Hello,

We build garden machines under contract for a large tool manufacturer, and we need a robotic lawn mower designed for them. It should keep a private lawn of up to 2,000 m² short and find its way without a wire in the ground. They will take 60,000 a year. The price is reopened every January, so we must start at no more than €400 factory cost, battery and sensors included, and still have room to go down.

Many of the gardens are hilly. The mower has to climb 45% on grass, keep its line across a slope and turn without tearing the turf. It should cut at least 200 mm wide, at any height from 25 to 60 mm, and nobody should have to reach under it to set the height. It must run 3.5 hours on a charge. Keep it within 750 x 500 x 330 mm and 20 kg, so that one person can lift it into a car.

It stays outdoors from spring to autumn and gets hosed down, so it must meet IP66. Safety is to EN 50636-2-107: the blades stop when the mower is lifted, it notices what it runs into, and there is a stop control on top. Please design for 400 N rearward on a front wheel that hits a kerb, 150 N on the nose, and 300 N from someone leaning on the stop control.

The manufacturer's charging dock already exists. The mower backs on to a head 105 mm wide, whose sprung contacts push outward against two plates that face each other 111 mm apart, 91 to 102 mm above the ground. It gives 25.2 V at 5 A.

We are a plastics moulder with an assembly hall. Moulds with side-moving parts cause most of our stoppages, so we can accept six of them at most. We have no welders.

Regards

## Design

**1. What the slope asks of the wheels**

At the 20 kg limit, a 45% slope (24.2°) pulls back with 20 x 9.81 x 0.41 = 80 N. Long grass adds about 0.15 of the wheel load, 27 N. The wheels must push with 107 N.

**2. Three driven wheels, the front one steered**

- Two driven rear wheels with free castors in front are cheapest. They lose twice. At their rated 5.5 N m on a 109.5 mm radius they push with 2 x 50 = 100 N, which is short of 107 N. A free castor also takes no side force, so the nose drifts downhill on a cross slope.
- A driven, steered front roller adds 1.2 N m / 0.043 m = 28 N, which makes 128 N. It also holds the nose on line.
- The roller steers ±90° on the centreline, 400 mm ahead of the rear axle. The mower can then turn about the middle of that axle with every wheel rolling, which spares the turf.

**3. Rear wheel drives**

- A 108 mm brushless motor drives the hub through a 5:1 planetary stage. It gives 1.1 N m itself; a direct drive would have to give all 5.5 N m.
- The wheel runs on a 6803 and a 6800 bearing, one on each side of the tyre's middle plane, so the wheel load falls between them.
- The axle stands still. A steel plate clamps its flat, because the motor's torque reverses there. The flat is 11 mm wide, so 5.5 N m needs 5,500 / 5.5 = 1.0 kN of clamping, and the 11 N m peak needs 2.0 kN. Whether two M4 inserts in nylon keep that as it creeps is to be tested.
- Left and right units use the same parts, turned round. The price decides that: one set of tools serves 120,000 drives a year.

**4. One pin steers, carries the nose and senses a lift**

- The hollow stainless kingpin, 25 mm with a 17 mm bore, turns in two acetal bushes. A kerb hit of 400 N at axle height acts 72 mm below the lower bush's middle: 29 N m / 1,196 mm³ = 24 MPa.
- Turning on the spot needs at most 0.8 x 98 N x 62 mm / 4 = 1.2 N m, with half of 20 kg on the roller. The worm gearmotor and a 20:36 gear pair give 3 N m.
- The pin also slides 5 mm. When the nose is lifted the wheel drops, and a ring magnet leaves two Hall switches. This needs no extra lever or seal.

**5. Loose blades under a disc**

A rigid steel bar of 200 x 40 x 3 mm weighs 0.19 kg and carries 22 J at 2,500 rpm, all of which can go into a stone or a foot. I use six loose blades of 2.6 g on a moulded disc. Each carries about 0.8 J and folds back when it hits something. The tips run on a 110 mm radius, so the cut is 220 mm wide. The 100 W motor drives the disc directly, with 0.25 N m rated and 0.38 N m peak.

**6. The cutter moves, not the mower**

Raising the whole mower on its wheels means lifting up to 196 N and loosens all three wheel mounts. Only the motor in its cup, the guard and the disc move, less than 2 kg, on two 8 mm rods. A Tr8 x 1.5 screw gives 100 N. Its lead angle is 3.8°, so it holds its height with the power off. The range is 20 to 70 mm. A rubber bellows closes the opening round the cup.

**7. One dry tub**

- Separate sealed boxes on a frame would each need seals, and a welded steel frame is ruled out. One PC-ABS tub with 3.5 mm walls is both frame and dry room, under a lid with a foam seal moulded in one piece.
- Flat gaskets are 2.4 mm foam squeezed to 1.6 mm, one third.
- The bumper's magnets work Hall switches through the tub's floor, and the stop button's work potted ones under its well, so neither control needs a moving stem through a seal.
- With no wire in the ground, the mower steers by a LiDAR, a camera and a satellite antenna in a dome on the hood. The vision computer's 8 W leaves through a finned casting in the floor.

**8. Nose and stop control**

- The bumper hangs on a hinge 138 mm up and swings 5°, about 7 mm at its foot, against two springs. Ribs on the tub then stop it.
- The stop button travels 4 mm. Leaned on with 300 N, it lands on two guides in the hood; ribs beside its well carry the load to the shell's deck. The guides are slots, so a press on one end rocks the button and still trips a switch.

**9. Shapes that keep side-moving tools to five**

- Only the tub, the axle mount, both tyres and the bellows need moving side pieces or cores.
- The bumper's hinge holes are drilled in a jig. The wheel cap's hooks are formed through windows above them.
- Shell, hood, rear trim and caps are ASA, for sunlight. The bumper is PC for knocks, and the skirts are PP.
- Rims, mounts, motor cup and disc are PA6-GF30 for stiffness.
- Hubs, fork, steering plate and heat sink are die-cast A380, machined at seats, seams and screw holes.
- Small flat parts are stamped, and flat gaskets are die cut.
- The tub's screw holes for the shell are slots that point to its middle, so differences in shrinkage don't stop assembly.

**10. Leads and dock**

The rear motors' leads run through the hollow axles and the front motor's lead through the kingpin. The blade motor's lead hangs in a loop for the 50 mm of lift. Moulded combs keep the leads from the nose off the lift. Two nickel-plated brass plates in the tail face each other 110.8 mm apart and reach down to 91 mm.

**Bought parts:** motors, reducers, bearings, seals, the 21.6 V 10 Ah pack, vision computer, LiDAR, camera, antenna, display, connectors and screws.

**Order of assembly**

1. Build the wheel drives, fork, steering plate and lift as units on the bench.
2. Screw the steering plate to the tub, put the fork in from below, and add motor, gears and sensors.
3. Screw on both wheel drives. Lay in the bellows and screw the lift down on it.
4. Fit the guard and disc from below.
5. Fit the computer, main board and bumper, then close the lid.
6. Fit the battery and its cover.
7. Plug in the shell's leads, then screw on shell, skirts and tail.

**Service**

- Each blade comes off with one screw.
- The battery lies behind a cover with six screws.
- The shell lifts off with the tub still shut.

**Check against the brief**

- Size: met, 655.5 x 445 x 289.7 mm within 750 x 500 x 330 mm. Mass: met, 17.7 of 20 kg.
- Cut: met, 220 mm wide for 200 and 20 to 70 mm high for 25 to 60, set by motor.
- Finding its way without a wire: to be tested.
- Lawn: to be tested, with the run time. 0.8 m/s x 0.22 m x 3.5 h = 2,200 m² a charge before overlap, with 2 h of charging at 5 A.
- 45% slope: met for drive force, 128 N against 107 N. Grip on wet grass is to be tested.
- Line across a slope and care of the turf: to be tested.
- 3.5 h: to be tested. 216 Wh allows 62 W on average, of which computer and sensors take 15 W. Driving through long grass takes 26 N x 0.8 m/s = 21 W before losses; whether the other 26 W cover those and the cutting must be worked out.
- IP66 and EN 50636-2-107: to be tested, except for a lift by the tail, which is a miss: it doesn't drop the front wheel, and a tilt sensor must stay quiet up to 24.2°, with the rear wheels already 400 x 0.41 = 164 mm up. Before release the mower needs a tilt sensor on the main board and lift switches at both rear axles, whose mounts have no travel yet.
- Kerb, 400 N: the kingpin holds, with 24 MPa against a yield strength of about 205 MPa. A hit at the tyre's edge, 31 mm off centre, puts 12.4 N m into the steering gear, about 100 MPa at a tooth. That is its weak spot, as moist PA6-GF30 breaks at about 110 MPa: before release it needs a slipping clutch between steering motor and pinion that lets go at 5 N m on the kingpin, which leaves 40 MPa at the tooth, and a gear of non-magnetic stainless steel. The freed wheel swings on to the gear's 4 x 7 mm stop lug, where 12.4 N m / 22.6 mm = 550 N, 7 mm from the root, makes about 120 MPa; the whole load path, steering stops included, is to be tested. The model doesn't have these changes yet: it still lacks the tilt sensor, the rear lift switches with their travel and the slipping clutch, and its steering gear is still PA6-GF30.
- Nose 150 N and stop control 300 N: to be tested.
- Dock: met for the plates' places (110.8 mm apart for 111, 91 to 102 mm up) and the charging current (5 A through 15 A receptacles). Backing on to the head, with 2.9 mm of play a side, is to be tested.
- Side-moving moulds: met, five of six. No welding: met, no joint is welded.
- Spring to autumn outdoors: to be tested; bumper, visor, display lens and skirts need UV-stabilised grades.
- 60,000 a year: not shown; mould cycles and assembly times are to be worked out.
- €400: not costed. Shared left and right drives, moulded structure and few side-moving tools serve it. Quotes and a full costing must show it, and the room to go down.

**Trade-offs and open points**

- The front roller's radius is only 43 mm, so high steps stop it.
- The blade motor sits in a nylon cup, so the controller must ease off when the winding gets hot. A heat run must show how much cutting power is left.
- Some rib roots on tub, mounts, hood and skirts are sharp. Those under load need a 0.8 mm radius before release.
- A few mould faces beside the bumper's walls and the cap's hooks shut at about 1° or less and will wear. They need steeper angles or exchangeable inserts.

design.py (build123d, millimetres) builds the pieces and their assembly, and ends with product, the parts list, where each made piece names the folder of its shop programs. Its other words: bodies: what moves as one, the first standing still; joins: how the copies of a body hold; joints: a tree, each at 0 in the pose drawn; holds_by: the pair that keeps a setting, or hand, or load; lifted: off the floor for this move; stops: copies that meet at the end of a range; couples: gears, screws, belts and cables; rolls: how it runs on the floor; springs: their two ends; cables: drawn only; order: each copy with the way it comes from, and how far; show: about six seconds of the product at work; slack: loose by nature, but captive; along: threaded on before the wire is fixed; yearly: how many are made in a year; spec: the ratings, loads, sizes and flows of such a product; turn: leaves its place by turning; drives: what moves each axis; tools: tool points with their payload; unit: two parts of one bought reducer or screw. Part 1 of 4:

FILE: design.py
"""Robotic lawn mower with three driven wheels, a steered front roller and a six-blade disc on a powered lift.

The origin lies on the ground under the disc. The nose points to -y, so the mower's left is +x.
"""

import math
from functools import cache, partial

from build123d import *


WALL = 3.5
THIN_WALL = 2.5
COVE, THIN_COVE, ROOT = WALL / 2, THIN_WALL / 2, 0.8  # radii in the mouldings' inside corners: between walls, and at the roots of ribs
GASKET, GASKET_GAP = 2.4, 1.6  # closed-cell foam of 3/32 inch, as cut and as squeezed
PILOT, CLEAR, BOSS = 3.1, 4.4, 8.5  # for 3.9 screws in plastics
SMALL_PILOT, SMALL_CLEAR, SMALL_BOSS = 2.3, 3.4, 6.5  # for 2.9 screws in plastics
COUNTERBORE = 13
GROMMET_HOLE, VENT_HOLE = 16, 10  # a lead's plug passes through its grommet's hole
MAGNET_POCKET, BEARING_PRESS = 6.1, 0.008
CORNER = 6  # of gasketed openings
TAP_DRILL, TAP_RUN = {3: 2.5, 4: 3.3}, 1.2  # for M3 and M4 in the die castings, and how far the drill goes past the thread
HALL, HALL_EYE, HALL_CHIP = (23, 10, 6), 3, 20  # potted Hall sensors: from the screw to the tip, width, height; the eye; the chip, at half height
HALL_PEG, HALL_PEG_D = 5.5, 2  # clocks a sensor about its screw

# Axes
REAR_Y, TRACK = 152, 392
REAR_R, REAR_WIDTH, REAR_LUG, REAR_ROWS, REAR_FLANK = 109.5, 46, 7, 40, 23
FRONT_Y = -248
FRONT_R, FRONT_WIDTH, FRONT_LUG, FRONT_ROWS = 43, 62, 5, 10
FRONT_SIDE_LUGS = 18
TREAD_WALL, TYRE_STRETCH = 2.8, 0.8
CUT_LOW, CUT_HIGH = 20, 70
CUT_HEIGHT = 45
STEER = 90
DROP = 5  # of the front wheel when the mower is picked up
BUMPER_SWING, STOP_TRAVEL = 5, 4  # degrees and mm

# Tub. Outlines are +x halves from nose to tail, as corners (x, y, radius)
NOSE_FLOOR, MID_FLOOR, TUNNEL_Z, TAIL_FLOOR = 108, 90, 122, 66  # heights
FLANGE_Z, RIM_Z, LID_Z = 146, 161.8, 165
TUB_DRAFT = 7
SPRING_WALL_Y = -287
TUB = [(0, -311, 300), (98, -303, 7), (100, SPRING_WALL_Y, 7), (126, SPRING_WALL_Y, 12), (126, -258, 20), (157, -222, 60), (157, -62, 150),
       (145, -8, 150), (145, 244, 60), (104, 299, 40), (0, 304, 400)]
FLANGE = [(0, -316, 300), (100, -309, 60), (146, -297, 30), (175, -255, 40), (175, -8, 30), (162.5, 24, 40), (162.5, 255, 60), (116, 308, 30), (0, 311, 400)]
FLOOR_LINE = [(-340, NOSE_FLOOR), (-189, NOSE_FLOOR, 40), (-114, MID_FLOOR, 20), (116, MID_FLOOR, 3), (138, TAIL_FLOOR, 3), (340, TAIL_FLOOR)]
PAD_FACE, PAD_ROOT = [(74, -183.5, 20), (74, -109)], [(90.5, -187.5, 26), (90.5, -109)]
TUNNEL_MOUTH, TUNNEL_ROOF = [(180, -104), (180, 107), (96, 107), (90, 112.5)], [(180, -92.5), (180, 83), (102, 83), (84, 102.5)]
TUNNEL_RIBS = [((122.5, -94), (122.5, 85)), ((-1, 79), (88, 79))]
FLANGE_RIBS, FLANGE_PAD = [((143, -238.5), (163, -251)), ((143, 223), (161.5, 223))], (66, 85, -309, -302)
SIDE_STEP_X = 90
TAIL_NOTCH = [(44, 105), (44, 132), (24, 149.5, 4)]
CUTTER_HOLE = 120
VENT = (0, -78)
LID_SCREWS = [(113, -296), (152, -241.5), (166, -150), (165.5, -68), (154, 40), (154, 200), (106, 302.5)]
LID_TIES = [(113, -286), (144, -235), (156, -150), (155.5, -68), (144, 40), (144, 200), (101, 293)]  # where their ribs meet the wall
TOWER, TOWER_Z = (122, 97), 150
SCREW_SEAL, SCREW_SEAL_GAP, SCREW_SEAL_SEAT = (9, 3.9, 1.5), 1.2, 10.6  # round each screw that passes through the tub
SHELL_SCREWS = [(164, -262), (181.5, 9), (176, 279)]
SHELL_TIES = [(163, -226), (143, 9), (132, 256)]
SHELL_SEAT_Z = 175
SHELL_HOLE, TUB_SLOT, SKIRT_SLOT = 5.5, 7.5, 7  # ISO 273 M5, and the length of the slots that take up the scatter of shrinkage
SHELL_WASHER = (10, 5.3, 1)  # ISO 7089 M5, where a head lies over a slot of the tub
SKIRT_GATE, GATE_RELIEF = (SHELL_SCREWS[1][0] - 6, SHELL_SCREWS[1][1]), (5, 0.8)  # the tub is relieved over the scar of a skirt's gate: width and depth
TRIM_SCREW, TRIM_SEAT_Z = (120, 283), 67.5
TRIM_TIES = [(120, 254), (96, 283)]  # webs from its post to the wall
# Ribs on the floor inside, in the +x half, and the height of their tops
FLOOR_RIBS = [([((96, -268), (96, -100)), ((126, -240), (126, -100)), ((95, -120), (152, -120)), ((56, -200), (152, -200))], 127),
              ([((104, -101), (104, 84)), ((88, -60), (152, -60)), ((90, 0), (143, 0)), ((90, 60), (143, 60))], 136),
              ([((-1, 168), (92, 168)), ((28, 100), (28, 201)), ((62, 100), (62, 201)), ((85, 222), (141, 222)), ((85, 252), (133, 252))], 138)]
COMBS, HARNESS_Z = (-15, 70), 150  # combs that hold the leads clear of the lift
LANES = {5: 90, 4: 96.5, 3: 102, 2.5: 107}  # a lead's diameter, and where its slot lies

# Lid
DOME = [(0, -290, 200), (72, -286, 25), (106, -225, 40), (106, 258, 20), (88, 290, 15), (0, 294, 300)]
LID_FRONT, LID_TOP, LID_BACK = 196, 228, 204
DOME_LINE = [(-310, 174), (-215, LID_FRONT, 40), (-72, LID_FRONT, 15), (-30, LID_TOP, 15), (90, LID_TOP, 15), (132, LID_BACK, 15), (310, LID_BACK)]
SEAL, SEAL_GROOVE = (5.2, 4.6), (-1.1, 4)  # closed-cell foam, wide and high; the groove's walls, from the tub's outline
BUZZER_VENT = (68, 247)
HEAD_SOCKET, HOOD_SOCKET = (-78, -95), (-62, 228)  # where the shell's leads are plugged in
SOCKET_NECK, SOCKET_FLAT, SOCKET_DEPTH, SOCKET_NOSE = 20, 9.3, 11, (22, 4, 12)  # M20 x 1.5; M22 x 1, from and to
PLUG_REACH, PLUG_Z, PLUG_PITCH = 26, 20, 6.5  # where the leads leave their plug
LID_RIBS = [((100, y), (x, y)) for x, y in ((152, -200), (155, -110), (149, -30), (143, 70), (143, 125), (143, 170), (141, 235))]

# Battery and its cover
BAY_Y, BAY, BAY_Z = 237.5, (168, 69), 148
BATTERY, BATTERY_PAD = (164, 65, 80), (35, 56, 6.4)  # the pad, of the same soft foam as the gasket, lies between the cover's two middle screws
BATTERY_LEAD, BATTERY_SOCKET, VOLTS = (0, 213), 10, 21.6
COVER_Z = 60
COVER = [(0, 149.5), (24, 149.5, 4), (40, 135.5, 4), (94, 135.5, 2), (94, 181, 6), (137, 181, 2), (137, 242, 50), (101.5, 291, 22), (0, 293.5, 400)]
COVER_SCREWS = [(0, 189), (98, 194), (98, 280), (0, 285.5)]
LABEL, LABEL_DEPTH = (180, 69), 0.7
COVER_LIP, COVER_LIP_PLAY, COVER_LIP_Z = 1.5, 0.3, 67.5  # it enters the bay, and stiffens the gasket's land between the screws
BATTERY_PAD_Z = COVER_Z + LABEL_DEPTH + THIN_WALL
SKID_PITCH, SKIDS, SKID_Y = 24, 8, (274, 290)

# Heat sink and vision computer
SINK_Y, SINK, SINK_R = -147.5, (137, 61), 14
FIN_PITCH, FINS = 11.2, 13
SINK_FLOOR, COLLAR_Z = 95, 113
SINK_SCREWS = [(81, SINK_Y - 16), (81, SINK_Y + 16)]
COMPUTER, COMPUTER_Z, COMPUTER_HOLES, COMPUTER_THREAD = (110, 44), 107, (100, 34), 7.4

# Main board
BOARD, BOARD_Y, BOARD_Z, PCB = (180, 96), 234, 160, 1.6
BOARD_SCREWS = [(72, -22), (72, 30), (0, 30)]
BOARD_NOTCH = (18, 36)
PLUGS = {"computer": (-75, -37.5), "right wheel": (-50, -37.5), "front wheel": (-25, -37.5), "blade": (25, -37.5), "left wheel": (50, -37.5), "lift": (75, -37.5),
         "steering": (-84, -8), "right bumper": (-84, 12), "angle": (-84, 27), "home": (84, -8), "drop A": (84, 12), "drop B": (84, 27), "left bumper": (72, 42),
         "hood": (-20, 42), "charge +": (-46, 41), "charge -": (46, 41), "battery": (0, 12)}
PEG, PEG_Y = 3, -43.3  # Molex Micro-Fit 3.0 headers
PEGS = {"computer": [0], "right wheel": [-2.35, 2.35], "front wheel": [-2.35, 2.35], "blade": [-3.85, 3.85], "left wheel": [-2.35, 2.35], "lift": [0]}
CHARGE_GROMMETS = [(PLUGS[name][0], PLUGS[name][1] + BOARD_Y) for name in ("charge +", "charge -")]

# Steering, about the steering axis
PLATE_X = -21
PLATE = [(0, -55, 12), (68, -44.5, 10), (68, 44.5, 10), (11, 53.5), (11, 57)]
PLATE_SCREWS = [(0, -46.5), (59, -37), (59, 37), (0, 46.5)]
PLATE_THICK, PLATE_RECESS = 4, 1.5
GRID, GRID_PITCH, GRID_RINGS, GRID_HUB = (104, 73), 11, (46, 56, 66), 48
GRID_RIB, GRID_DRAFT = 1.2, 3
PLATE_WINDOW, PLATE_WALL_Z = (99, 68), 120
KINGPIN, KINGPIN_PLAY, KINGPIN_BORE, KINGPIN_TOP = 25, 0.05, 17, 163  # the front motor's plug passes through it
KINGPIN_FLANGE, KINGPIN_LAND, KINGPIN_SPIGOT = (50, 4), (30, 1), (21, 1.5)  # diameter and length
KINGPIN_SCREW_R, KINGPIN_SCREW_ANGLES, COUNTERSINK = 20, (50, 140, -140, -50), 9.2  # uneven, so that it fits one way only; ISO 10642 M4
GEAR_SEAT, KINGPIN_FLAT, KINGPIN_GROOVE = 22, 9.8, (21, 1.3)  # DIN 471
KINGPIN_BUSH, BUSH_FLANGE, KINGPIN_SEAL = (27, 16), (31.8, 1), (32, 5)  # outside diameter and length
MODULE, WHEEL_TEETH, PINION_TEETH, GEAR_Z, GEAR_WIDTH = 1.5, 36, 20, 151, 8
PINION_X = -MODULE * (WHEEL_TEETH + PINION_TEETH) / 2
GEAR_TOP, TOWER_TOP = GEAR_Z + GEAR_WIDTH, GEAR_Z - DROP
PINION_SHAFT, PINION_FLAT, PINION_GROOVE = 6, 2.5, (5.7, 0.8)  # DIN 471
STOP_ANGLE = 111  # of the ribs that the gear's lug meets
DROP_MAGNET, ANGLE_MAGNET, SENSOR_GAP = (42, 32, 3), (24, 14, 3), 1.5  # rings on the gear and the pinion
SENSOR_Z, POST_THREAD = GEAR_TOP + DROP_MAGNET[2] + SENSOR_GAP, 8
DROP_POST, ANGLE_POST = (37, 51), (29.5, 240)  # radius and angle, from the kingpin and from the pinion
WORM_BOX, WORM_EARS, WORM_EAR_Z = (32, 46, 24), [(-21, -8), (-21, 22), (0, -20)], 8.5
STEER_MOTOR_Z = 121
FORK, CROWN_Z = (116, 51), NOSE_FLOOR - BUSH_FLANGE[1] - KINGPIN_LAND[1] - KINGPIN_FLANGE[1]
FORK_RIB_Z, TROUGH_Z, TROUGH_WIDTH, TROUGH_WINDOW = 92, 94, 12.4, (-43, -26)  # the lead's way over the tyre
FRONT_AXLE, AXLE_SCREW_X, AXLE_SCREW_HOLE, DROPOUT = 12, 49, 4.3, 11

# Rear axle mounts: x as in the mower, y and z from the axle
MOUNT_X = (97, 121, 145.5, 155, 167.5)  # inner end, flange, box, seam, outer face
MOUNT_TOP, MOUNT_HALF = 28.5, 28
MOUNT_BOX = [(-44, MOUNT_TOP), (-43.3, -32, 10), (43.3, -32, 10), (44, MOUNT_TOP)]
MOUNT_SCREWS = [(110, -23.5), (110, 23.5), (136, -23.5), (136, 23.5)]
BOX_SCREWS = [(-30, 0), (30, 0)]
BOX_TABS = 25.5
CLAMP, CLAMP_X, CLAMP_SCREW_Y, CLAMP_HOLE, CLAMP_GAP = (16, 38.5, 4), 135, 13, 4.3, 0.5  # the plate on the axle's flat, and the air under its ends
WHEEL_LEAD_X, WHEEL_LEAD_STEP, JACKET_END = 106, 2.5, -26

# Rear hubs, along the axle from the tyre's middle
END_BEARING_Z, END_FLOAT = 14, 0.6  # the end bearing slides on the axle, against a wave washer
AXLE_STEPS = [(17, -80), (19.5, -18), (17, -14), (15, -2), (12, 3), (9.98, END_BEARING_Z - END_FLOAT), (0, 19)]  # diameter, where it begins
AXLE_BORE, AXLE_BORE_END, LEAD_HOLE, LEAD_HOLE_Z, LEAD_BUSH = 9, -11, 5.5, -14, (4.7, 3.8)  # the bush keeps the wires off the hole's edges
AXLE_FLAT, AXLE_FLAT_END, CARRIER_FLAT_START = 6.5, -30, 5
CARRIER_SLOT, CARRIER_PLAY = 10.24, 0.14  # between the flats of the bought carrier, and what comes off the axle for the retaining compound
CARRIER_FLAT = (CARRIER_SLOT - CARRIER_PLAY) / 2
AXLE_CLIP, AXLE_GROOVE, CLIP_GROOVE = MOUNT_X[1] - TRACK / 2 - 1.4, 16.2, 1.1  # DIN 471
HUB_BEARING, ROTOR_BEARING, END_BEARING, HUB_SEAL = (17, 26, 5), (15, 24, 5), (10, 19, 5), (17, 23, 3)  # 6803, 6802, 6800
SPIGOT, O_RING_GROOVE = (117.92, 5.5), (115.7, 1.5, 2)  # diameter and length; diameter, start and width
HUB_BORE, HUB_SEAM, HUB_LUG_END, HUB_SCREW_R, HUB_SCREWS, HUB_THREAD = 118, -18, 11, 67.5, 6, 10
HUB_RATIO, RING_DOG = 5, 6  # and the width of the dogs that key the ring gear
HOOK_R, HOOKS, HOOK_Z = 76, 3, 3
HOOK_HALF, HOOK_BACK, HOOK_NOSE = 7.2, 0.35, 1  # the hooks' sides centre the cap in the rim's windows

# Cutter and lift, at the height drawn
BLADES, PIVOT_R, CUT_R = 6, 86.5, 110
BLADE, BLADE_POINT, BLADE_HOLE, BLADE_BEVEL = (36, 18.5, 0.6), 9, 6, 20
BLADE_WASHER = (9, 4.3, 0.8)  # ISO 7089 M4, which takes the blade's wear
DISC_R, DISC_Z, RECESS_R, HUB_BOSS, DISC_SCREW_R = 99.5, CUT_HEIGHT + 1, 39.5, 20, 18
LOBE_VALLEY, LOBE_PEAK, LOBE_ANGLE = 63, 96, 17
HUB_Z = DISC_Z + 13
HUB_PILOT, HUB_FLANGE, HUB_NECK = (HUB_BOSS - 0.1, 4), (46, 7), (20, 9)  # diameter and length
MOTOR_SHAFT, SHAFT_END, SET_SCREW_Z = 8, HUB_Z + 1, HUB_Z + 11.5
GUARD_Z, GUARD_TOP, GUARD_FOOT = 60, 76, 41
GUARD = [(58, -70), (78, -95, 2), (128, -95), (128, 27), (103, 79, 2), (70, 68)]
RUNNER_FOOT = [(129, -121), (131, -121), (134, -100), (134, 28), (113, 72), (107, 70), (126, 26), (126, -100)]
RUNNER_ROOT = [(128, -122), (132, -122), (135, -100), (135, 28.5), (108, 84), (99, 77), (120.5, 24), (121, -96)]
CORE_FLOOR = [(128.5, -98), (129, -106), (131, -106), (131.5, -98), (131.5, 27.5), (112, 68), (110, 67), (128.5, 26.5)]
CORE_MOUTH = [(123.5, -96), (129, -114), (131, -114), (132.5, -99), (132.5, 28), (107, 80), (102.5, 76), (123, 24.5)]
GUARD_RIBS = [((40, -24), (134, -85)), ((46, -10), (133.2, -34)), ((46, 6), (133.2, 18)), ((38, 27), (113, 69))]
TEETH_X, TOOTH_Y = (82, 105.5), (-123.5, -97, -82.5)
CUP_R, CUP_Z, CUP_RIM, CUP_TOP = 43, GUARD_TOP + GASKET_GAP, 156, 192
CUP_SCREW_R, MOTOR_SCREW_R = 34, 19
MOTOR_O_RING, O_RING_CORD, O_RING_DEPTH = 48, 1.5, 1.15
FRAME_Z = TUNNEL_Z + WALL + GASKET_GAP
FRAME = [(26, -69, 20), (64, -56, 12), (84, 10, 20), (84, 56, 12), (66, 93, 12)]
FRAME_SCREWS = [(56, -48), (76, 48)]
ROD, COLUMN, ROD_Z, ROD_TOP, BUSH_LENGTH = (46, 33), (70, 24), 130, 218, 25
BUSH, BUSH_BOSS_Z = 10, CUP_TOP - BUSH_LENGTH - 1
BUSH_PRESS, BUSH_PLAY = 0.04, 0.08  # a polymer bush closes by its press, and keeps this play after it
LEAD_Y, LEAD_PITCH, NUT_SCREW = 64, 1.5, 8
HOME_MAGNET, HOME_Z = (-28, 60), 156
HOME_SWITCH = (HOME_MAGNET[0] - HALL_CHIP, HOME_MAGNET[1], 0)  # x, y and heading
STAY, STAY_HOLE = (math.dist(ROD, COLUMN) + 14, 14, 1.5), 4.3
FOLDS, FOLD_DEPTH, BELLOWS_R, BELLOWS_LIP = 5, 9.5, CUP_R + 3.2, 2

# Shell: the +x half of its rim, with how far the skirts' foot lies inside it
OUTLINE = [(0, -329, 7), (40, -328.7, 7.5), (72, -328, 9), (100, -325.5, 12), (124, -321, 14), (143, -313.5, 13), (157, -305, 10), (175, -289, 9),
           (186.5, -272.5, 8), (194, -256, 8), (199.5, -232, 8), (202, -200, 8), (204.5, -133, 8), (206, -68, 8), (207, -25, 8), (208.5, -3, 9),
           (212, 10, 10), (215.5, 24, 11), (216, 50, 11), (215, 100, 9), (213, 160, 6), (212, 220, 4), (210.5, 266, 4), (207, 284, 7), (201, 296, 10),
           (192, 305.5, 14), (169, 312, 17), (124, 318.5, 21), (90, 322, 23), (49, 325, 24.5), (0, 326.5, 25)]
NOSE, TAIL, HALF_WIDTH = OUTLINE[0][1], OUTLINE[-1][1], 208
SHELL_Z, BELT_Z, BELT_TOP = 111, 54, 110
NOSE_SETBACK = 5  # of the shell behind the bumper's top edge, which a wall pushes back by 2.6
BELT_INSET, BELT_FLUSH = 2.5, (157, 194)  # of the belt's top edge; it runs out toward the nose between these x
BEADS = (1.5, 6)  # how far inside the belt's foot they begin
# Its sections follow the curve that these guide: height at nose and tail, then how far it is drawn in at nose, side and tail
SHELL = [(SHELL_Z, SHELL_Z, NOSE_SETBACK, 0, 0), (160, 170, 6, 3, 3), (205, 236, 7, 6, 6), (214, 250, 24, 22, 16), (231, 257, 130, 72, 66)]
SHELL_SECTIONS = 13
BONNET_RIBS, BONNET_RIB_Z = [((32, -320), (32, -200)), ((96, -315), (96, -200)), ((-1, -200), (195, -200)), ((-1, -255), (180, -255))], 206
ARCH, WHEEL_WALL_X = (150, 101, 126.5), 165  # y, z, radius
BELT_ARCH = [(24, BELT_TOP + 1), (34, 80), (50, BELT_Z - 4), (253, BELT_Z - 4), (268, 80), (276, BELT_TOP + 1)]
BELT_OPENING = [(0, -316), (73, -314.3, 14), (85, -300.5), (126, -300.5), (129, -299.2), (134, -298), (139, -292.6), (152, -287), (152, -254, 6), (170, -240, 20), (175, -200, 60), (176, -10), (170, 0, 4),
                (170, 18, 4), (186, 24), (199, 38), (201, 266), (163, 281.5, 100), (112, 292, 200), (0, 296.5, 600)]
SKIRT_PAD = [(160.5, -283), (156, -275.5), (168, -255), (178.5, -255), (171, -271)]
SKIRT_SEAMS = [((174, -15), (190, -3.6)), ((182, -9.3), (182, 5))]
TRIM_SILL = 175  # half the width of the sunk band under the dock panel
BUMPER_END = 148
BUMPER_TAB, BUMPER_FACET = (-10.5, 10.5, -321.3, -317.4), [(79.5, -311.5), (112, -301.8), (87.5, -301.8)]
BUMPER_LIP = [(12.5, -313.6, 4.2), (14.5, -314.9, 3.8), (45, -314.3, 3.6), (66, -313.5, 3.1)]  # its back edge, and its width
BUMPER_POST_Y, BUMPER_ARM_Z = -304, 102
BUMPER_CHEEK = (128.3, 132.9, -299.5, -263)  # the upright plate that it hangs by: its faces in x, its ends in y
HINGE_X, HINGE_Y, HINGE_Z, HINGE_BUSH, HINGE_HOLE = 128.2, -287, 138, (8, 4.3, 5), 8.2
BUMPER_WALL, BUMPER_CORNER_WALL, BUMPER_WEBS = 4.2, 3, (86.5, 104, 122)
BUFFERS, BUFFER_Z, BUFFER_PAD_Y, CHEEK_STOP_Z = (48, 62), 66, -315.7, 111  # the bumper's end stops
SPRING_X, SPRING_Z, BUMPER_SPRING, BUMPER_SPRING_D, BUMPER_WIRE = 111, 116, 15, 8, 0.9
BUMPER_MAGNET, BUMPER_SWITCH, BUMPER_SWITCH_Z = (110, -286.5), (110, -256, -90), 118
BUMPER_MAGNET_SIZE, BUMPER_MAGNET_Z = (10, 5), 101.5  # diameter and height, and the floor of its pocket
DOCK_WINDOW = [(168, 68), (169.5, BELT_TOP + 1.5)]  # its ends are straight
DOCK_HALF, DOCK_Y, DOCK_Z = 57, 310, 102
DOCK_SCREW = (140, 292)
DOCK_RIB_X, DOCK_RIB_Y, DOCK_RIB_Z, DOCK_PLAY = 18, (290, 315), 78, 0.5  # the tub's ribs that back the recess: place, ends, foot and play
CONTACT_SCREW, CONTACT_Z, CONTACT = (46, 313.3), 113, (6.3, 22, 0.8)  # width, drop, thickness
CONTACT_TAIL, CONTACT_TAB, CONTACT_DETENT = 12, 8, 1.7  # it ends in a tab 6.3 x 0.8 of IEC 61210, with its detent hole
CONTACT_REACH, BOARD_HOLE = DOCK_HALF - 0.8 - CONTACT_SCREW[0], 3.2

# Hood, in the plane of the shell's deck
DECK_NOSE, DECK_TAIL = NOSE + SHELL[-1][2], TAIL - SHELL[-1][4]
DECK_SLOPE = (SHELL[-1][1] - SHELL[-1][0]) / (DECK_TAIL - DECK_NOSE)
DECK = Location((0, 0, SHELL[-1][0] - DECK_SLOPE * DECK_NOSE), (math.degrees(math.atan(DECK_SLOPE)), 0, 0))
HOOD_Z = 10
HOOD_SCREWS = [(92, -150), (104, -20), (108, 100), (100, 222)]
DECK_WINDOWS = [(-108, 160, 120), (88, 126, 116), (190, 89, 53)]  # y, width, length
DECK_HOLE, DECK_HOLE_D, HOOD_SPRUE = (0, -12), 10, (0, -54)
HEAD_Y, HEAD = -118, [(0, -60, 150), (74, -52, 34), (64, 56, 30), (0, 60, 200)]
VISOR_TOP, VISOR_LEAN, HEAD_TOP, VISOR_GATE = 43, 8, 51.8, 58.4
HEAD_SCREWS, HEAD_SEAT = [(56, -8), (42, 38)], 26
BRACKET, BRACKET_Y, BRACKET_SCREWS = (96, 70, 2), -12, [(42, 14), (42, 28)]
LIDAR, CAMERA, ANTENNA = (-16, -25), (34, -32), (0, 5)
HEAD_TRAY, HEAD_VENT, HEAD_GROMMETS = (-45, 45, -38, -19), (55.5, 14), [(x, 37) for x in (-22, 0, 22)]
KEY_BOARD, KEY_BOARD_Y, KEY_BOARD_Z, KEY_BOARD_HOLES = (110, 84), 88, -1.1, (100, 74)
DISPLAY, DISPLAY_Y, CONSOLE_PLUG = (52, 40), -12, (-30, 30)
CONSOLE_BOX, CONSOLE_RIM, CONSOLE_SCREWS, CONSOLE_CUP = (112, 86), -4, (84, 103), -12.5
KEYS, KEY_PITCH, KEY_Y, KEY = 4, 22, 25, 14
WELL_Z, STOP_RIM, STOP_TOP, STOP_SPRING, STOP_SPRING_D, STOP_WIRE = 1, 7, 19, 15.5, 10, 0.8
STOP_Y, STOP, STOP_POSTS, STOP_GAP = 190, (80, 44), 27, 2
STOP_MAGNETS = [(-STOP_POSTS, 13), (STOP_POSTS, -13)]  # one at each end of the button
STOP_SLOT = BOSS + 1.5  # length of its guides' slots
STOP_GUIDE = (WELL_Z - THIN_WALL - HALL[2] - STOP_GAP, STOP_TOP - THIN_WALL - STOP_TRAVEL)
YOKE, YOKE_THICK = [(20, -19, 4), (34, -19, 5), (34, 6, 5)], 3  # one end; the other is turned half round
DRAIN, DRAINS = (18, 4), (28, 40.8)  # slots in the well's floor, and their pitch


# Features

ON_BASE = (Align.CENTER, Align.CENTER, Align.MIN)


def lean(height, draft):
    return abs(height) * math.tan(math.radians(draft))


def both_sides(half):
    """A +x half, and its mirror image back to the start."""
    return [*half, *((-p[0], *p[1:]) for p in reversed(half) if p[0])]


def moved(corners, x=0, y=0):
    return [(p[0] + x, p[1] + y, *p[2:]) for p in corners]


def oblong(width, length, radius=0, x=0, y=0):
    return moved(both_sides([(width / 2, -length / 2, radius), (width / 2, length / 2, radius)]), x, y)


def between(x0, x1, y0, y1, radius=0):
    return oblong(abs(x1 - x0), abs(y1 - y0), radius, (x0 + x1) / 2, (y0 + y1) / 2)


def polar(radius, angle):
    return radius * math.cos(math.radians(angle)), radius * math.sin(math.radians(angle))


def ring_of(radius, count, start=0):
    return [polar(radius, start + 360 * k / count) for k in range(count)]


def row_of(pitch, count):
    return [pitch * (k - (count - 1) / 2) for k in range(count)]


def headings(corners):
    """The corners as points, the way from each to the next, and the turn at each."""
    points = [Vector(c[0], c[1]) for c in corners]
    ways = [(b - a).normalized() for a, b in zip(points, points[1:] + points[:1])]
    return points, ways, [math.atan2(ways[k - 1].cross(way).Z, ways[k - 1].dot(way)) for k, way in enumerate(ways)]


def shrunk(corners, inset):
    """Corners (x, y, radius), anticlockwise and inset smaller all round."""
    points, ways, turns = headings(corners)
    if sum(a.cross(b).Z for a, b in zip(points, points[1:] + points[:1])) < 0:
        return shrunk(corners[::-1], inset)
    points = [p + Vector(0, 0, 1).cross(ways[k - 1] + ways[k]) * (inset / (1 + math.cos(turns[k]))) for k, p in enumerate(points)]
    return [(p.X, p.Y, max(c[2] - inset * math.copysign(1, t), 0.4) if len(c) > 2 and c[2] else 0) for p, c, t in zip(points, corners, turns)]


def outline(corners, z=0, inset=0, plane=Plane.XY):
    """The sketch through corners (x, y, radius), drawn inset smaller all round, z above its plane."""
    corners = shrunk(corners, inset)
    points, ways, turns = headings(corners)
    reach = [c[2] * math.tan(abs(t) / 2) for c, t in zip(corners, turns)]
    room = [min(1, 0.98 * (points[k] - points[k - 1]).length / max(reach[k] + reach[k - 1], 1e-9)) for k in range(len(points))]
    reach = [r * min(room[k], room[(k + 1) % len(room)]) for k, r in enumerate(reach)]
    edges = []
    for k, p in enumerate(points):
        edges.append(Edge.make_line(points[k - 1] + ways[k - 1] * reach[k - 1], p - ways[k - 1] * reach[k]))
        if reach[k]:
            edges.append(Edge.make_tangent_arc(p - ways[k - 1] * reach[k], ways[k - 1], p + ways[k] * reach[k]))
    return plane.offset(z) * Face(Wire(edges))


def prism(corners, z0, z1, draft=1, inset=0, mode=Mode.ADD, plane=Plane.XY):
    """An outline at z0, carried to z1; it narrows on the way by the draft."""
    loft([outline(corners, z0, inset, plane), outline(corners, z1, inset + lean(z1 - z0, draft), plane)], ruled=True, mode=mode)


def pocket(corners, z0, z1, draft=1, inset=0, plane=Plane.XY):
    prism(corners, z0, z1, draft, inset, Mode.SUBTRACT, plane)


def across(corners, mode, inset=0):
    """A side view (y, z), carried right across the mower."""
    extrude(outline(corners, 0, inset, Plane.YZ), 300, both=True, mode=mode)


def turned(profile, mode=Mode.ADD):
    """A profile (r, z), revolved about z."""
    revolve(outline(profile, plane=Plane.XZ), Axis.Z, mode=mode)


def bosses(spots, d, tip, root, draft=1, mode=Mode.ADD, plane=Plane.XY):
    """Round bosses, d across at the tip and wider toward the root."""
    with Locations(*[plane.location * Pos(x, y, tip) * Rot(180 * (root < tip), 0, 0) for x, y in spots]):
        if draft:
            Cone(d / 2, d / 2 + lean(root - tip, draft), abs(root - tip), align=ON_BASE, mode=mode)
        else:
            Cylinder(d / 2, abs(root - tip), align=ON_BASE, mode=mode)


def holes(spots, d, floor, mouth, draft=0, plane=Plane.XY, mode=Mode.SUBTRACT):
    bosses(spots, d, floor, mouth, draft, mode, plane)


def slots(spots, toward, d, length, floor, mouth, draft, mode=Mode.SUBTRACT):
    """Slots that point toward one place, d wide at the floor and wider toward the mouth."""
    for x, y in spots:
        plane = Plane(Pos(x, y) * Rot(0, 0, math.degrees(math.atan2(y - toward[1], x - toward[0]))))
        prism(oblong(length, d, d / 2 - 0.1), floor, mouth, -draft, 0, mode, plane)


def pilots(spots, d, floor, mouth, plane=Plane.XY, mode=Mode.SUBTRACT):
    """Cored holes for thread-forming screws, d across at the mouth, with a lead-in."""
    out = math.copysign(1, mouth - floor)
    pin = Solid.revolve(outline([(0, floor), (d / 2 - lean(mouth - floor, 0.5), floor), (d / 2, mouth - 0.45 * out), (d / 2 + 0.4, mouth), (0, mouth)], plane=Plane.XZ), 360, Axis.Z)
    add([plane.location * Pos(*spot[:2]) * pin for spot in spots], mode=mode)


# The core pins that form them, where many are taken out of a moulding at once
pins, slot_pins, pilot_pins = (partial(feature, mode=Mode.ADD) for feature in (holes, slots, pilots))


def tapped_holes(spots, d, end, mouth):
    """Blind threads, with the point of the tapping drill beyond their end."""
    way, r = math.copysign(1, end - mouth), TAP_DRILL[d] / 2
    floor = end + way * TAP_RUN
    pin = Solid.revolve(outline([(0, mouth), (d / 2, mouth), (d / 2, end), (r, end), (r, floor), (0, floor + way * lean(r, 31))], plane=Plane.XZ), 360, Axis.Z)
    add([Pos(*spot[:2]) * pin for spot in spots], mode=Mode.SUBTRACT)


def ribs(lines, thick, tip, root, draft=0.7, mode=Mode.ADD, plane=Plane.XY):
    """Straight ribs from a to b, thick at the tip."""
    bars = []
    for a, b in lines:
        side = Vector(a[1] - b[1], b[0] - a[0]).normalized() * (thick / 2)
        plan = [(p.X, p.Y) for p in (Vector(a) - side, Vector(b) - side, Vector(b) + side, Vector(a) + side)]
        bars.append(loft_of(outline(plan, tip, 0, plane), outline(plan, root, -lean(root - tip, draft), plane)))
    add(bars, mode=mode)


def creases(part, hollow=True):
    """The edges of a part's inside corners or, if not hollow, of its outside ones."""
    sides, found = {}, ShapeList()
    for face in part.faces():
        for edge in face.edges():
            sides.setdefault(edge, []).append((face, edge))
    for (face, edge), *others in sides.values():
        for other, _ in others:
            a, b = face.normal_at(edge @ 0.5), other.normal_at(edge @ 0.5)
            if a.get_angle(b) > 10 and (a.cross(b).dot(edge % 0.5) < 0) == hollow:
                found.append(edge)
    return found


def level_with(edges, z):
    return edges.filter_by(lambda edge: all(abs((edge @ t).Z - z) < 0.01 for t in (0, 0.5, 1)))


def ahead(seat, reach):
    """The point so far ahead of a seat (x, y, heading)."""
    return moved([polar(reach, seat[2])], *seat[:2])[0]


def hall_pegs(seats, face, way):
    bosses([ahead(seat, HALL_PEG) for seat in seats], HALL_PEG_D - 0.1, face + way * (HALL_EYE - 0.5), face - way * 0.5)


def hall_posts(seats, d, face, root, draft=1):
    """Upright posts for Hall sensors, each with a rib that carries its peg."""
    bosses([seat[:2] for seat in seats], d, face, root, draft)
    ribs([(seat[:2], ahead(seat, HALL_PEG + 1.5)) for seat in seats], 2.6, face, root, draft)
    hall_pegs(seats, face, 1)


FLIPS = (lambda corners: corners, lambda corners: [(-x, *rest) for x, *rest in corners])  # an outline on the left, and on the right


def mirrored(lines):
    return [*lines, *(tuple((-x, y) for x, y in line) for line in lines)]


def beside(a, b, offset):
    """The line from a to b, moved aside."""
    side = Vector(a[1] - b[1], b[0] - a[0]).normalized() * offset
    return tuple(moved((a, b), side.X, side.Y))


def d_section(d, flat, plane):
    """A round with a flat on its -x side."""
    half = math.sqrt(d * d / 4 - flat * flat)
    return plane * Face(Wire([Edge.make_three_point_arc((-flat, -half), (d / 2, 0), (-flat, half)), Edge.make_line((-flat, half), (-flat, -half))]))


def d_bar(d, flat, z0, z1, plane=Plane.XY):
    return Solid.extrude(d_section(d, flat, plane.offset(z0)), plane.z_dir * (z1 - z0))


def d_hole(d, flat, z0, z1):
    add(d_bar(d, flat, z0, z1), mode=Mode.SUBTRACT)


def gear_outline(teeth, z, turn=0):
    """Involute teeth of 20 degrees, with 0.25 of backlash in the pair."""
    pitch, pressure = MODULE * teeth / 2, math.radians(20)
    base, root, tip = pitch * math.cos(pressure), pitch - 1.25 * MODULE, pitch + MODULE
    involute = lambda angle: math.tan(angle) - angle
    half = lambda r: math.degrees((math.pi * MODULE / 2 - 0.125) / (2 * pitch) + involute(pressure) - involute(math.acos(min(base / r, 1))))
    radii = [root, *(max(base, root + 0.3) + (tip - max(base, root + 0.3)) * k / 4 for k in range(5))]
    edges = []
    for k in range(teeth):
        middle, step = turn + 360 * k / teeth, 360 / teeth
        rising, falling = ([(*polar(r, middle + side * half(r)), z) for r in radii] for side in (-1, 1))
        edges += [Edge.make_spline(rising), Edge.make_three_point_arc(rising[-1], (*polar(tip, middle), z), falling[-1]), Edge.make_spline(falling[::-1]),
                  Edge.make_three_point_arc(falling[0], (*polar(root, middle + step / 2), z), (*polar(root, middle + step - half(root)), z))]
    return Face(Wire(edges))


# The skin: smooth rings through the +x half of an outline

def skin_ring(half):
    steps = [0]
    for a, b in zip(OUTLINE, OUTLINE[1:]):
        steps.append(steps[-1] + math.dist(a[:2], b[:2]))
    speed = half[1].X / steps[1]
    sides = [Edge.make_spline([Vector(side * p.X, p.Y, p.Z) for p in half], [Vector(side * speed, 0, 0), Vector(-side * speed, 0, 0)], parameters=steps, scale=False) for side in (1, -1)]
    return Wire(sides)


def along_ring(half, k):
    return Vector(1 if k == 0 else -1, 0, 0) if k in (0, len(half) - 1) else ((half[k] - half[k - 1]).normalized() + (half[k + 1] - half[k]).normalized()).normalized()


def drawn_in(half, insets, z):
    """The ring, inside by so much at each point, at height z."""
    return [Vector(p.X, p.Y, z) + Vector(0, 0, 1).cross(along_ring(half, k)).normalized() * inset for k, (p, inset) in enumerate(zip(half, insets))]


def shell_section(z_nose, z_tail, nose, side, tail):
    front, back = NOSE + nose, TAIL - tail
    plan = [(x * (1 - side / HALF_WIDTH), y * (front / NOSE if y < 0 else back / TAIL)) for x, y, _ in OUTLINE]
    return [Vector(x, y, z_nose + (z_tail - z_nose) * (y - front) / (back - front)) for x, y in plan]


@cache
def shell_body(wall=0):
    """The shell's outer shape or, with a wall, the room inside it."""
    last = len(SHELL) - 1
    blend = lambda t: [sum(math.comb(last, k) * t ** k * (1 - t) ** (last - k) * v for k, v in enumerate(column)) for column in zip(*SHELL)]
    net = [shell_section(*blend(k / (SHELL_SECTIONS - 1))) for k in range(SHELL_SECTIONS)]
    if wall:
        upward = lambda j, k: (net[j][k] - net[j - 1][k]).normalized() + (net[j + 1][k] - net[j][k]).normalized()
        middle = [[p - along_ring(net[j], k).cross(upward(j, k)).normalized() * wall for k, p in enumerate(net[j])] for j in range(1, len(net) - 1)]
        net = [drawn_in(net[0], [wall] * len(OUTLINE), SHELL_Z - 1), *middle, [p - Vector(0, 0, wall) for p in net[-1]]]
    return Solid.make_loft([skin_ring(half) for half in net])


def belt_ring(z, inset=0):
    """The belt of bumper, skirts and trim: it stands before the shell at the nose and inside it elsewhere, and leans in toward its foot."""
    share, (flush, inside) = (BELT_TOP - z) / (BELT_TOP - BELT_Z), BELT_FLUSH
    tops = [BELT_INSET * (min(max((x - flush) / (inside - flush), 0), 1) if y < 0 else 1) for x, y, _ in OUTLINE]
    return Face(skin_ring(drawn_in([Vector(x, y) for x, y, _ in OUTLINE], [top + (foot - top) * share + inset for top, (_, _, foot) in zip(tops, OUTLINE)], z)))


@cache
def belt_body(wall=0):
    return loft_of(belt_ring(BELT_Z + wall, wall), belt_ring(BELT_TOP + bool(wall), wall))


def loft_of(*faces):
    return Solid.make_loft([face.outer_wire() for face in faces], ruled=len(faces) == 2)


def belt_room(wall):
    """What lies inside its wall and over its flange."""
    room = belt_body(wall)
    return room.fillet(wall / 2, level_with(room.edges(), BELT_Z + wall))


@cache
def belt(beads=(), wall=WALL):
    """Its wall and flange; one bead runs round the foot of the bumper, and two along the skirts."""
    with BuildPart() as whole:
        add(belt_body())
        add(belt_room(wall), mode=Mode.SUBTRACT)
        for inset in beads:
            add(loft_of(belt_ring(BELT_Z + 1, inset), belt_ring(BELT_Z - 2, inset + 0.1)).cut(loft_of(belt_ring(BELT_Z + 1.5, inset + 3.1), belt_ring(BELT_Z - 2.5, inset + 1.9))))
        pocket(both_sides(BELT_OPENING), BELT_Z - 3, BELT_Z + wall + 0.3, -2)
    return whole.part


def hood_ring(z, inset):
    deck = shell_section(0, 0, *SHELL[-1][2:])
    return Face(skin_ring([Vector(p.X * (1 - inset / (HALF_WIDTH - SHELL[-1][3])), p.Y * (1 - inset / (-DECK_NOSE if p.Y < 0 else DECK_TAIL)), z) for p in deck]))


# Chassis

def sink_outline():
    return oblong(*SINK, SINK_R, 0, SINK_Y)


def plate_screws():
    return moved(both_sides(PLATE_SCREWS), PLATE_X)


def tub_form(wall):
    """The tub's outside or, with a wall, the room inside it."""
    behind_tunnel = lambda p: abs(p.X) < TOWER[0] + 8 and TUNNEL_ROOF[1][1] < p.Y < FLOOR_LINE[3][0] + 0.5  # where the creases are blunt
    with BuildPart() as form:
        prism(both_sides(TUB), FLANGE_Z, TAIL_FLOOR - 2, TUB_DRAFT, wall)
        prism(both_sides(TUB), FLANGE_Z, LID_Z + 1 if wall else RIM_Z, -1 if wall else 1, wall)
        across([*FLOOR_LINE, (340, 0), (-340, 0)], Mode.SUBTRACT, -wall)
        loft([outline(both_sides(TUNNEL_MOUTH), MID_FLOOR - 1, -1.3 * wall), outline(both_sides(TUNNEL_ROOF), TUNNEL_Z + wall, -0.7 * wall)], ruled=True, mode=Mode.SUBTRACT)
        pocket(oblong(*BAY, CORNER, 0, BAY_Y), TAIL_FLOOR - 1, BAY_Z + wall, 1, -wall)
        for side in (1, -1):
            pocket(between(side * (MOUNT_X[0] - 4), side * 190, REAR_Y - MOUNT_HALF - 3, REAR_Y + MOUNT_HALF + 3, 5), TAIL_FLOOR - 1, REAR_R + MOUNT_TOP + wall, 1.5, -wall)
        if wall:
            fillet([edge for edge in creases(form.part, hollow=False) if edge.center().Z < LID_Z and not behind_tunnel(edge.center())], COVE)
        else:  # battery and axle mounts leave room for the small radius only
            fillet(level_with(creases(form.part), BAY_Z) + level_with(creases(form.part), REAR_R + MOUNT_TOP), ROOT)
            fillet(level_with(creases(form.part), TUNNEL_Z), COVE)
        loft([outline(both_sides(PAD_FACE), MID_FLOOR + wall, 0.6 * wall), outline(both_sides(PAD_ROOT), NOSE_FLOOR + 1 + wall, 0.6 * wall)], ruled=True)
        pocket(moved(both_sides(PLATE), PLATE_X, FRONT_Y), NOSE_FLOOR - 1, NOSE_FLOOR + PLATE_THICK + GASKET_GAP + wall, 1, -0.5 - wall)
        pocket(both_sides(TAIL_NOTCH), TAIL_FLOOR - 1, MID_FLOOR + 8 + wall, 3, -wall)
        for side in (1, -1):
            pocket(between(side * SIDE_STEP_X, side * 190, 100, 140, 4), TAIL_FLOOR - 1, MID_FLOOR + wall, 3, -wall)
        if not wall:
            fillet(level_with(creases(form.part), NOSE_FLOOR + PLATE_THICK + GASKET_GAP), COVE)
    return form.part


def swung(y, z):
    """Where a face of the bumper that stands upright at y passes height z, once the bumper has swung back."""
    return HINGE_Y + (y - HINGE_Y) / math.cos(math.radians(BUMPER_SWING)) + lean(HINGE_Z - z, BUMPER_SWING)

def tub_body():
    plate, cover, sink = moved(plate_screws(), 0, FRONT_Y), both_sides(COVER_SCREWS), both_sides(SINK_SCREWS)
    frame, board, switches = both_sides(FRAME_SCREWS), moved(both_sides(BOARD_SCREWS), 0, BOARD_Y), both_sides([BUMPER_SWITCH])
    mounts, wheel_leads = both_sides(moved(MOUNT_SCREWS, 0, REAR_Y)), both_sides([(WHEEL_LEAD_X, REAR_Y)])
    plate_top, flange_top, notch_top = NOSE_FLOOR + PLATE_THICK, FLANGE_Z + WALL, REAR_R + MOUNT_TOP
    with BuildPart() as tub:
        prism(both_sides(FLANGE), FLANGE_Z, flange_top)
        pocket(both_sides(TUB), FLANGE_Z, flange_top, 0, 1.5)
        add(tub_form(0))
        fillet(level_with(creases(tub.part), FLANGE_Z) + level_with(creases(tub.part), flange_top), ROOT)
        with BuildPart():  # what stands on the flange and hangs under it
            ribs(mirrored(list(zip(SHELL_SCREWS, SHELL_TIES))), 15, flange_top, FLANGE_Z, 1)
            # Bosses for the lid and spacers for the shell, tied to the rim
            bosses(both_sides(LID_SCREWS), BOSS, LID_Z, flange_top)
            ribs(mirrored(list(zip(LID_SCREWS, LID_TIES))), 2, RIM_Z - 4, flange_top)
            bosses(both_sides(SHELL_SCREWS), 16, flange_top, FLANGE_Z)
            bosses(both_sides(SHELL_SCREWS), 11, SHELL_SEAT_Z, flange_top)
            ribs(mirrored([beside(post, wall, offset) for post, wall in zip(SHELL_SCREWS, SHELL_TIES) for offset in (-4, 4)]), 2.6, RIM_Z - 3.5, flange_top)
            bosses(both_sides([TRIM_SCREW]), 7.5, TRIM_SEAT_Z, FLANGE_Z + 1, 0.6)
            ribs(mirrored([(TRIM_SCREW, wall) for wall in TRIM_TIES]), 1.6, TRIM_SEAT_Z + 3, FLANGE_Z + 1, 0.6)
            ribs(mirrored(TUNNEL_RIBS), 1.8, TUNNEL_Z - 1.5, TUNNEL_Z + 1, 5)
            ribs(mirrored(FLANGE_RIBS), 1.4, FLANGE_Z - 1.2, FLANGE_Z + 1, 5)
            for side in (1, -1):
                prism(between(side * FLANGE_PAD[0], side * FLANGE_PAD[1], *FLANGE_PAD[2:]), FLANGE_Z + 1, FLANGE_Z - 1.2, 5)
            # Lugs that the bumper hangs on, and its end stops
            ribs(mirrored([((SPRING_X + 4, HINGE_Y), (HINGE_X - 0.07, HINGE_Y))]), 9, HINGE_Z - 5.5, FLANGE_Z + 1)
            ribs(mirrored([((sum(BUFFERS) / 2, BUFFER_PAD_Y - 1.5), (sum(BUFFERS) / 2, -308.5))]), 22, flange_top, FLANGE_Z, 1)
            for x in (*BUFFERS, *(-x for x in BUFFERS)):
                loft([outline(between(x - half, x + half, swung(BUFFER_PAD_Y, z) + clear, -300.4 + lean(z - BUFFER_Z, 0.6)), z) for z, half, clear in ((BUFFER_Z, 1.7, 0.55), (FLANGE_Z + 1, 2.6, 0))], ruled=True)
            cheek = sum(BUMPER_CHEEK[:2]) / 2
            ribs(mirrored([((cheek, swung(BUMPER_CHEEK[3], CHEEK_STOP_Z)), (cheek, -240))]), 3.4, CHEEK_STOP_Z, FLANGE_Z + 1, 0.6)
            # Stepped ribs before and over the dock panel's recess take the dock's push, and a hand that lifts the tail
            ribs(mirrored([((DOCK_RIB_X, TUB[-1][1]), (DOCK_RIB_X, DOCK_RIB_Y[1] + 1.5))]), 8, flange_top, FLANGE_Z, 1)
            with BuildPart():
                ribs(mirrored([tuple((DOCK_RIB_X, y) for y in DOCK_RIB_Y)]), 1.6, DOCK_RIB_Z, FLANGE_Z + 1, 0.6)
                pocket(between(-DOCK_HALF, DOCK_HALF, DOCK_Y, 350), DOCK_Z + WALL + DOCK_PLAY, BELT_Z, -1.5, -THIN_WALL - DOCK_PLAY)
            # Seats for the bumper's springs
            seat = BUMPER_POST_Y + WALL + BUMPER_SPRING
            ribs(mirrored([((SPRING_X, seat + 0.1), (SPRING_X, seat + 5))]), 12, SPRING_Z - 5, FLANGE_Z + 1)
            ribs(mirrored([((SPRING_X + dx, seat - 2), (SPRING_X + dx, seat + 3)) for dx in (-5.6, 5.6)]), 2, SPRING_Z - 3, FLANGE_Z + 1)
            ribs(mirrored([((SPRING_X, seat - 8), (SPRING_X, seat + 3))]), 2, SPRING_Z + 4.3, FLANGE_Z + 1)
        with BuildPart(mode=Mode.SUBTRACT):
            add(tub_form(WALL))
            # What stands on the floor inside
            pocket(sink_outline(), COLLAR_Z, MID_FLOOR, -1, -WALL - 0.4)
            for lines, top in FLOOR_RIBS:
                ribs(mirrored(lines), 2, top, TAIL_FLOOR, 0.6, Mode.SUBTRACT)
            with BuildPart(mode=Mode.SUBTRACT):
                bosses(plate, BOSS, plate_top + 15, plate_top, 1)
                bosses(sink, BOSS, COLLAR_Z + GASKET_GAP, MID_FLOOR, 1)
                bosses(cover, BOSS, TAIL_FLOOR + 14, TAIL_FLOOR, 1)
                bosses(frame, BOSS, FRAME_Z, TUNNEL_Z, 1)
                bosses(board, SMALL_BOSS, BOARD_Z, BAY_Z, 1)
                bosses(both_sides([TOWER]), COUNTERBORE + 3, TOWER_Z, MID_FLOOR, 1.5)
                bosses(mounts, COUNTERBORE, notch_top + WALL + SCREW_SEAL_GAP, notch_top + 1, 3)
                bosses(wheel_leads, GROMMET_HOLE + 7, notch_top + WALL + WHEEL_LEAD_STEP, notch_top + 1, 3)
                ribs(mirrored([((LANES[5] - 5, y), (LANES[2.5] + 4, y)) for y in COMBS]), 2, HARNESS_Z + 6, TUNNEL_Z + 1)
                for d, x in LANES.items():
                    ribs(mirrored([((x, COMBS[0] - 5), (x, COMBS[1] + 5))]), d, HARNESS_Z - 2.6, HARNESS_Z + 7, 0.6, Mode.SUBTRACT)
        with BuildPart():
            bosses(plate, BOSS, plate_top, plate_top + GASKET_GAP + 1)
            bosses(frame, BOSS, TUNNEL_Z - 9, TUNNEL_Z + 1)
            hall_posts(switches, SMALL_BOSS, BUMPER_SWITCH_Z, NOSE_FLOOR + 1)
        with BuildPart(mode=Mode.SUBTRACT):  # openings
            prism(sink_outline(), MID_FLOOR - 1, COLLAR_Z + 1, -1)
            prism(oblong(*PLATE_WINDOW, CORNER, PLATE_X, FRONT_Y), plate_top, plate_top + 6)
            pins([(0, 0)], CUTTER_HOLE, TUNNEL_Z - 1, FRAME_Z, 1)
            pins([VENT], VENT_HOLE, TUNNEL_Z - 1, FRAME_Z)
            pins(both_sides([TOWER]), COUNTERBORE - 2.5, TOWER_Z - WALL, MID_FLOOR - 1, 1.5)
            pins(both_sides([TOWER]), CLEAR, TOWER_Z - WALL, TOWER_Z)
            pins(mounts, SCREW_SEAL_SEAT, notch_top + SCREW_SEAL_GAP, notch_top - ROOT)
            pins(mounts, CLEAR, notch_top, notch_top + WALL + SCREW_SEAL_GAP)
            pins(wheel_leads, GROMMET_HOLE + 2.4, notch_top + WHEEL_LEAD_STEP, notch_top)
            pins(wheel_leads, GROMMET_HOLE, notch_top, notch_top + WALL + WHEEL_LEAD_STEP)
            pins([BATTERY_LEAD], BATTERY_SOCKET, BAY_Z, BAY_Z + WALL)
            # The shell's screws pass through slots that point to the middle, so that it is centred however the two shrink
            slot_pins(both_sides(SHELL_SCREWS), (0, SHELL_SCREWS[1][1]), SHELL_HOLE, TUB_SLOT, SHELL_SEAT_Z, FLANGE_Z, 0.6)
            for x, y in both_sides([SKIRT_GATE]):
                prism(oblong(GATE_RELIEF[0] + 2, GATE_RELIEF[0], 2, x, y), FLANGE_Z, FLANGE_Z + GATE_RELIEF[1], 5)
            ribs(mirrored([((SPRING_X + 6.5, HINGE_Y - 1.3), (HINGE_X - 2.6, HINGE_Y - 1.3))]), 1.8, HINGE_Z + 4.2, flange_top + ROOT, 1)  # cores the hinge's lugs
            # Holes for the screws
            pilot_pins(both_sides(LID_SCREWS), PILOT, flange_top, LID_Z)
            pilot_pins(plate, PILOT, plate_top + 12.5, plate_top)
            for spot, depth in zip(SINK_SCREWS, (13, 17.5)):
                pilot_pins(both_sides([spot]), PILOT, COLLAR_Z + GASKET_GAP - depth, COLLAR_Z + GASKET_GAP)
            pilot_pins(cover, PILOT, TAIL_FLOOR + 11.5, TAIL_FLOOR)
            pilot_pins(frame, PILOT, TUNNEL_Z - 7, FRAME_Z)
            pilot_pins(board, SMALL_PILOT, BAY_Z + 2, BOARD_Z)
            pilot_pins(switches, SMALL_PILOT, NOSE_FLOOR + THIN_WALL, BUMPER_SWITCH_Z)
            pilot_pins(both_sides([TRIM_SCREW]), SMALL_PILOT, TRIM_SEAT_Z + 12, TRIM_SEAT_Z)
            pins(both_sides([TRIM_SCREW]), 3.4, TRIM_SEAT_Z + 14, flange_top + ROOT, 0.55)
    return tub.part


HINGE_PILOT = 11.5


def make_tub():
    with BuildPart() as tub:
        add(tub_body())
        with BuildPart(mode=Mode.SUBTRACT):  # side pins core the holes for the bumper's hinge screws
            for side in (1, -1):
                pins([(HINGE_Y, HINGE_Z)], PILOT, side * (HINGE_X - HINGE_PILOT), side * (HINGE_X + 1), plane=Plane.YZ)
    return tub.part


SOCKETS = [Pos(*HEAD_SOCKET, LID_FRONT) * Rot(0, 0, -90), Pos(*HOOD_SOCKET, LID_BACK)]  # a plug's leads leave along x


def dome_form(wall):
    with BuildPart() as dome:
        prism(both_sides(DOME), LID_Z + (1 if not wall else -1), LID_TOP + 1, 4, wall)
        across([*DOME_LINE, (310, 300), (-310, 300)], Mode.SUBTRACT, -wall)
        fillet([edge for edge in creases(dome.part, hollow=False) if edge.center().Z > LID_Z + WALL], COVE + WALL - wall)
    return dome.part


def make_lid():
    with BuildPart() as lid:
        add(dome_form(0))
        prism(both_sides(TUB), LID_Z, LID_Z + WALL, 1, -3.6)
        fillet(creases(lid.part), COVE)
        ribs(mirrored(LID_RIBS), 2, LID_Z + 16, LID_Z + 1)
        # The seal's groove
        prism(both_sides(TUB), LID_Z, LID_Z - 6, 1, -3.6)
        pocket(both_sides(TUB), LID_Z - 6, LID_Z, 1, SEAL_GROOVE[0])
        prism(both_sides(TUB), LID_Z, LID_Z - 6, 1, SEAL_GROOVE[1])
        pocket(both_sides(TUB), LID_Z - 6, LID_Z, 1, 6.2)
        fillet(creases(lid.part), ROOT)
        bosses(both_sides(LID_SCREWS), 14, LID_Z + WALL, LID_Z)
        add(dome_form(WALL), mode=Mode.SUBTRACT)
        bosses(both_sides([TOWER]), BOSS, TOWER_Z + SCREW_SEAL_GAP, LID_Z + 1)
        with BuildPart(mode=Mode.SUBTRACT):
            pilot_pins(both_sides([TOWER]), PILOT, LID_Z, TOWER_Z + SCREW_SEAL_GAP)
            pins(both_sides(LID_SCREWS), CLEAR, LID_Z, LID_Z + WALL)
            for socket in SOCKETS:
                add(socket * d_bar(SOCKET_NECK + 0.3, SOCKET_FLAT + 0.15, -WALL, 0))
            pins(CHARGE_GROMMETS, GROMMET_HOLE, LID_BACK - WALL, LID_BACK)
            pins([BUZZER_VENT], VENT_HOLE, LID_BACK - WALL, LID_BACK)
    return lid.part


def make_main_seal():
    width, height = SEAL
    with BuildPart() as seal:
        extrude(outline(both_sides(TUB), 0, (sum(SEAL_GROOVE) - width) / 2), height, dir=(0, 0, 1))
        extrude(outline(both_sides(TUB), 0, (sum(SEAL_GROOVE) + width) / 2), height, dir=(0, 0, 1), mode=Mode.SUBTRACT)
    return seal.part


def gasket_outlines(width, length, radius):
    """The outer and inner edge of the gasket round an opening."""
    return [oblong(width + 2 * margin, length + 2 * margin, radius + margin) for margin in (4.5, 0.4)]


def gasket(outer, inner):
    with BuildPart() as ring:
        extrude(outline(outer), GASKET, dir=(0, 0, 1))
        extrude(outline(inner), GASKET, dir=(0, 0, 1), mode=Mode.SUBTRACT)
    return ring.part


def make_plate_gasket():
    return gasket(*gasket_outlines(*PLATE_WINDOW, CORNER))


def make_sink_gasket():
    return gasket(*gasket_outlines(*SINK, SINK_R))


def make_cover_gasket():
    return gasket(*gasket_outlines(*BAY, CORNER))


def make_battery_pad():
    with BuildPart() as pad:
        with BuildSketch():
            RectangleRounded(*BATTERY_PAD[:2], CORNER)
        extrude(amount=BATTERY_PAD[2])
    return pad.part


def make_battery_cover():
    screws, inside = both_sides(COVER_SCREWS), COVER_Z + THIN_WALL
    with BuildPart() as cover:
        prism(both_sides(COVER), TAIL_FLOOR, COVER_Z, 3)
        pocket(both_sides(COVER), TAIL_FLOOR, inside, 3, THIN_WALL)
        prism(oblong(*BAY, CORNER, 0, BAY_Y), inside, TAIL_FLOOR - GASKET_GAP, 1, -4.5)
        prism(oblong(*BAY, CORNER, 0, BAY_Y), TAIL_FLOOR - GASKET_GAP, COVER_LIP_Z, 1, COVER_LIP_PLAY)
        pocket(oblong(*BAY, CORNER, 0, BAY_Y), COVER_LIP_Z, BATTERY_PAD_Z, 1, COVER_LIP_PLAY + COVER_LIP)
        bosses(screws, 13, TAIL_FLOOR, inside, 8)
        ribs([((x, SKID_Y[0]), (x, SKID_Y[1] - abs(x) / 25)) for x in row_of(SKID_PITCH, SKIDS)], 1.6, COVER_Z - 2, COVER_Z + 1, 5)
        pocket(oblong(*LABEL, 4, 0, BAY_Y), COVER_Z - 0.1, COVER_Z + LABEL_DEPTH, 20)
        holes(screws, 8.6, TAIL_FLOOR - THIN_WALL, COVER_Z + 1, 12)
        holes(screws, COUNTERBORE, COVER_Z + 1, COVER_Z - 0.1, 3)
        holes(screws, CLEAR, TAIL_FLOOR - THIN_WALL, TAIL_FLOOR)
    return cover.part


COMPUTER_POSTS = [p[:2] for p in oblong(*COMPUTER_HOLES)]


def heat_sink_casting():
    shape, flange, ears = oblong(*SINK, SINK_R), COLLAR_Z + GASKET_GAP, moved(both_sides(SINK_SCREWS), 0, -SINK_Y)
    fin_half = lambda x: SINK[1] / 2 - SINK_R - 1.5 + math.sqrt(SINK_R ** 2 - max(abs(x) - SINK[0] / 2 + SINK_R, 0) ** 2) - 5 * (abs(x) > 60)
    with BuildPart() as sink:
        prism(shape, flange, SINK_FLOOR, 1.5, -0.1)
        prism(shape, flange, flange + WALL, 3, -5)
        ribs([((x - math.copysign(13, x), y), (x, y)) for x, y in ears], 10, flange + WALL, flange, 3)
        bosses(ears, 10.6, flange + WALL, flange, 3)
        pocket(shape, flange + WALL, SINK_FLOOR + WALL, 2, 2.2)
        ribs([((x, -fin_half(x)), (x, fin_half(x))) for x in (max(min(x, 66.5), -66.5) for x in row_of(FIN_PITCH, FINS))], 1.8, MID_FLOOR, SINK_FLOOR + 1, 3)
        bosses(COMPUTER_POSTS, SMALL_BOSS, COMPUTER_Z, SINK_FLOOR + 1, 2)
        holes(ears, CLEAR, flange, flange + WALL, 3)
    return sink.part


def make_heat_sink():
    with BuildPart() as sink:
        add(heat_sink_casting())
        tapped_holes(COMPUTER_POSTS, 3, COMPUTER_Z - COMPUTER_THREAD, COMPUTER_Z)
    return sink.part
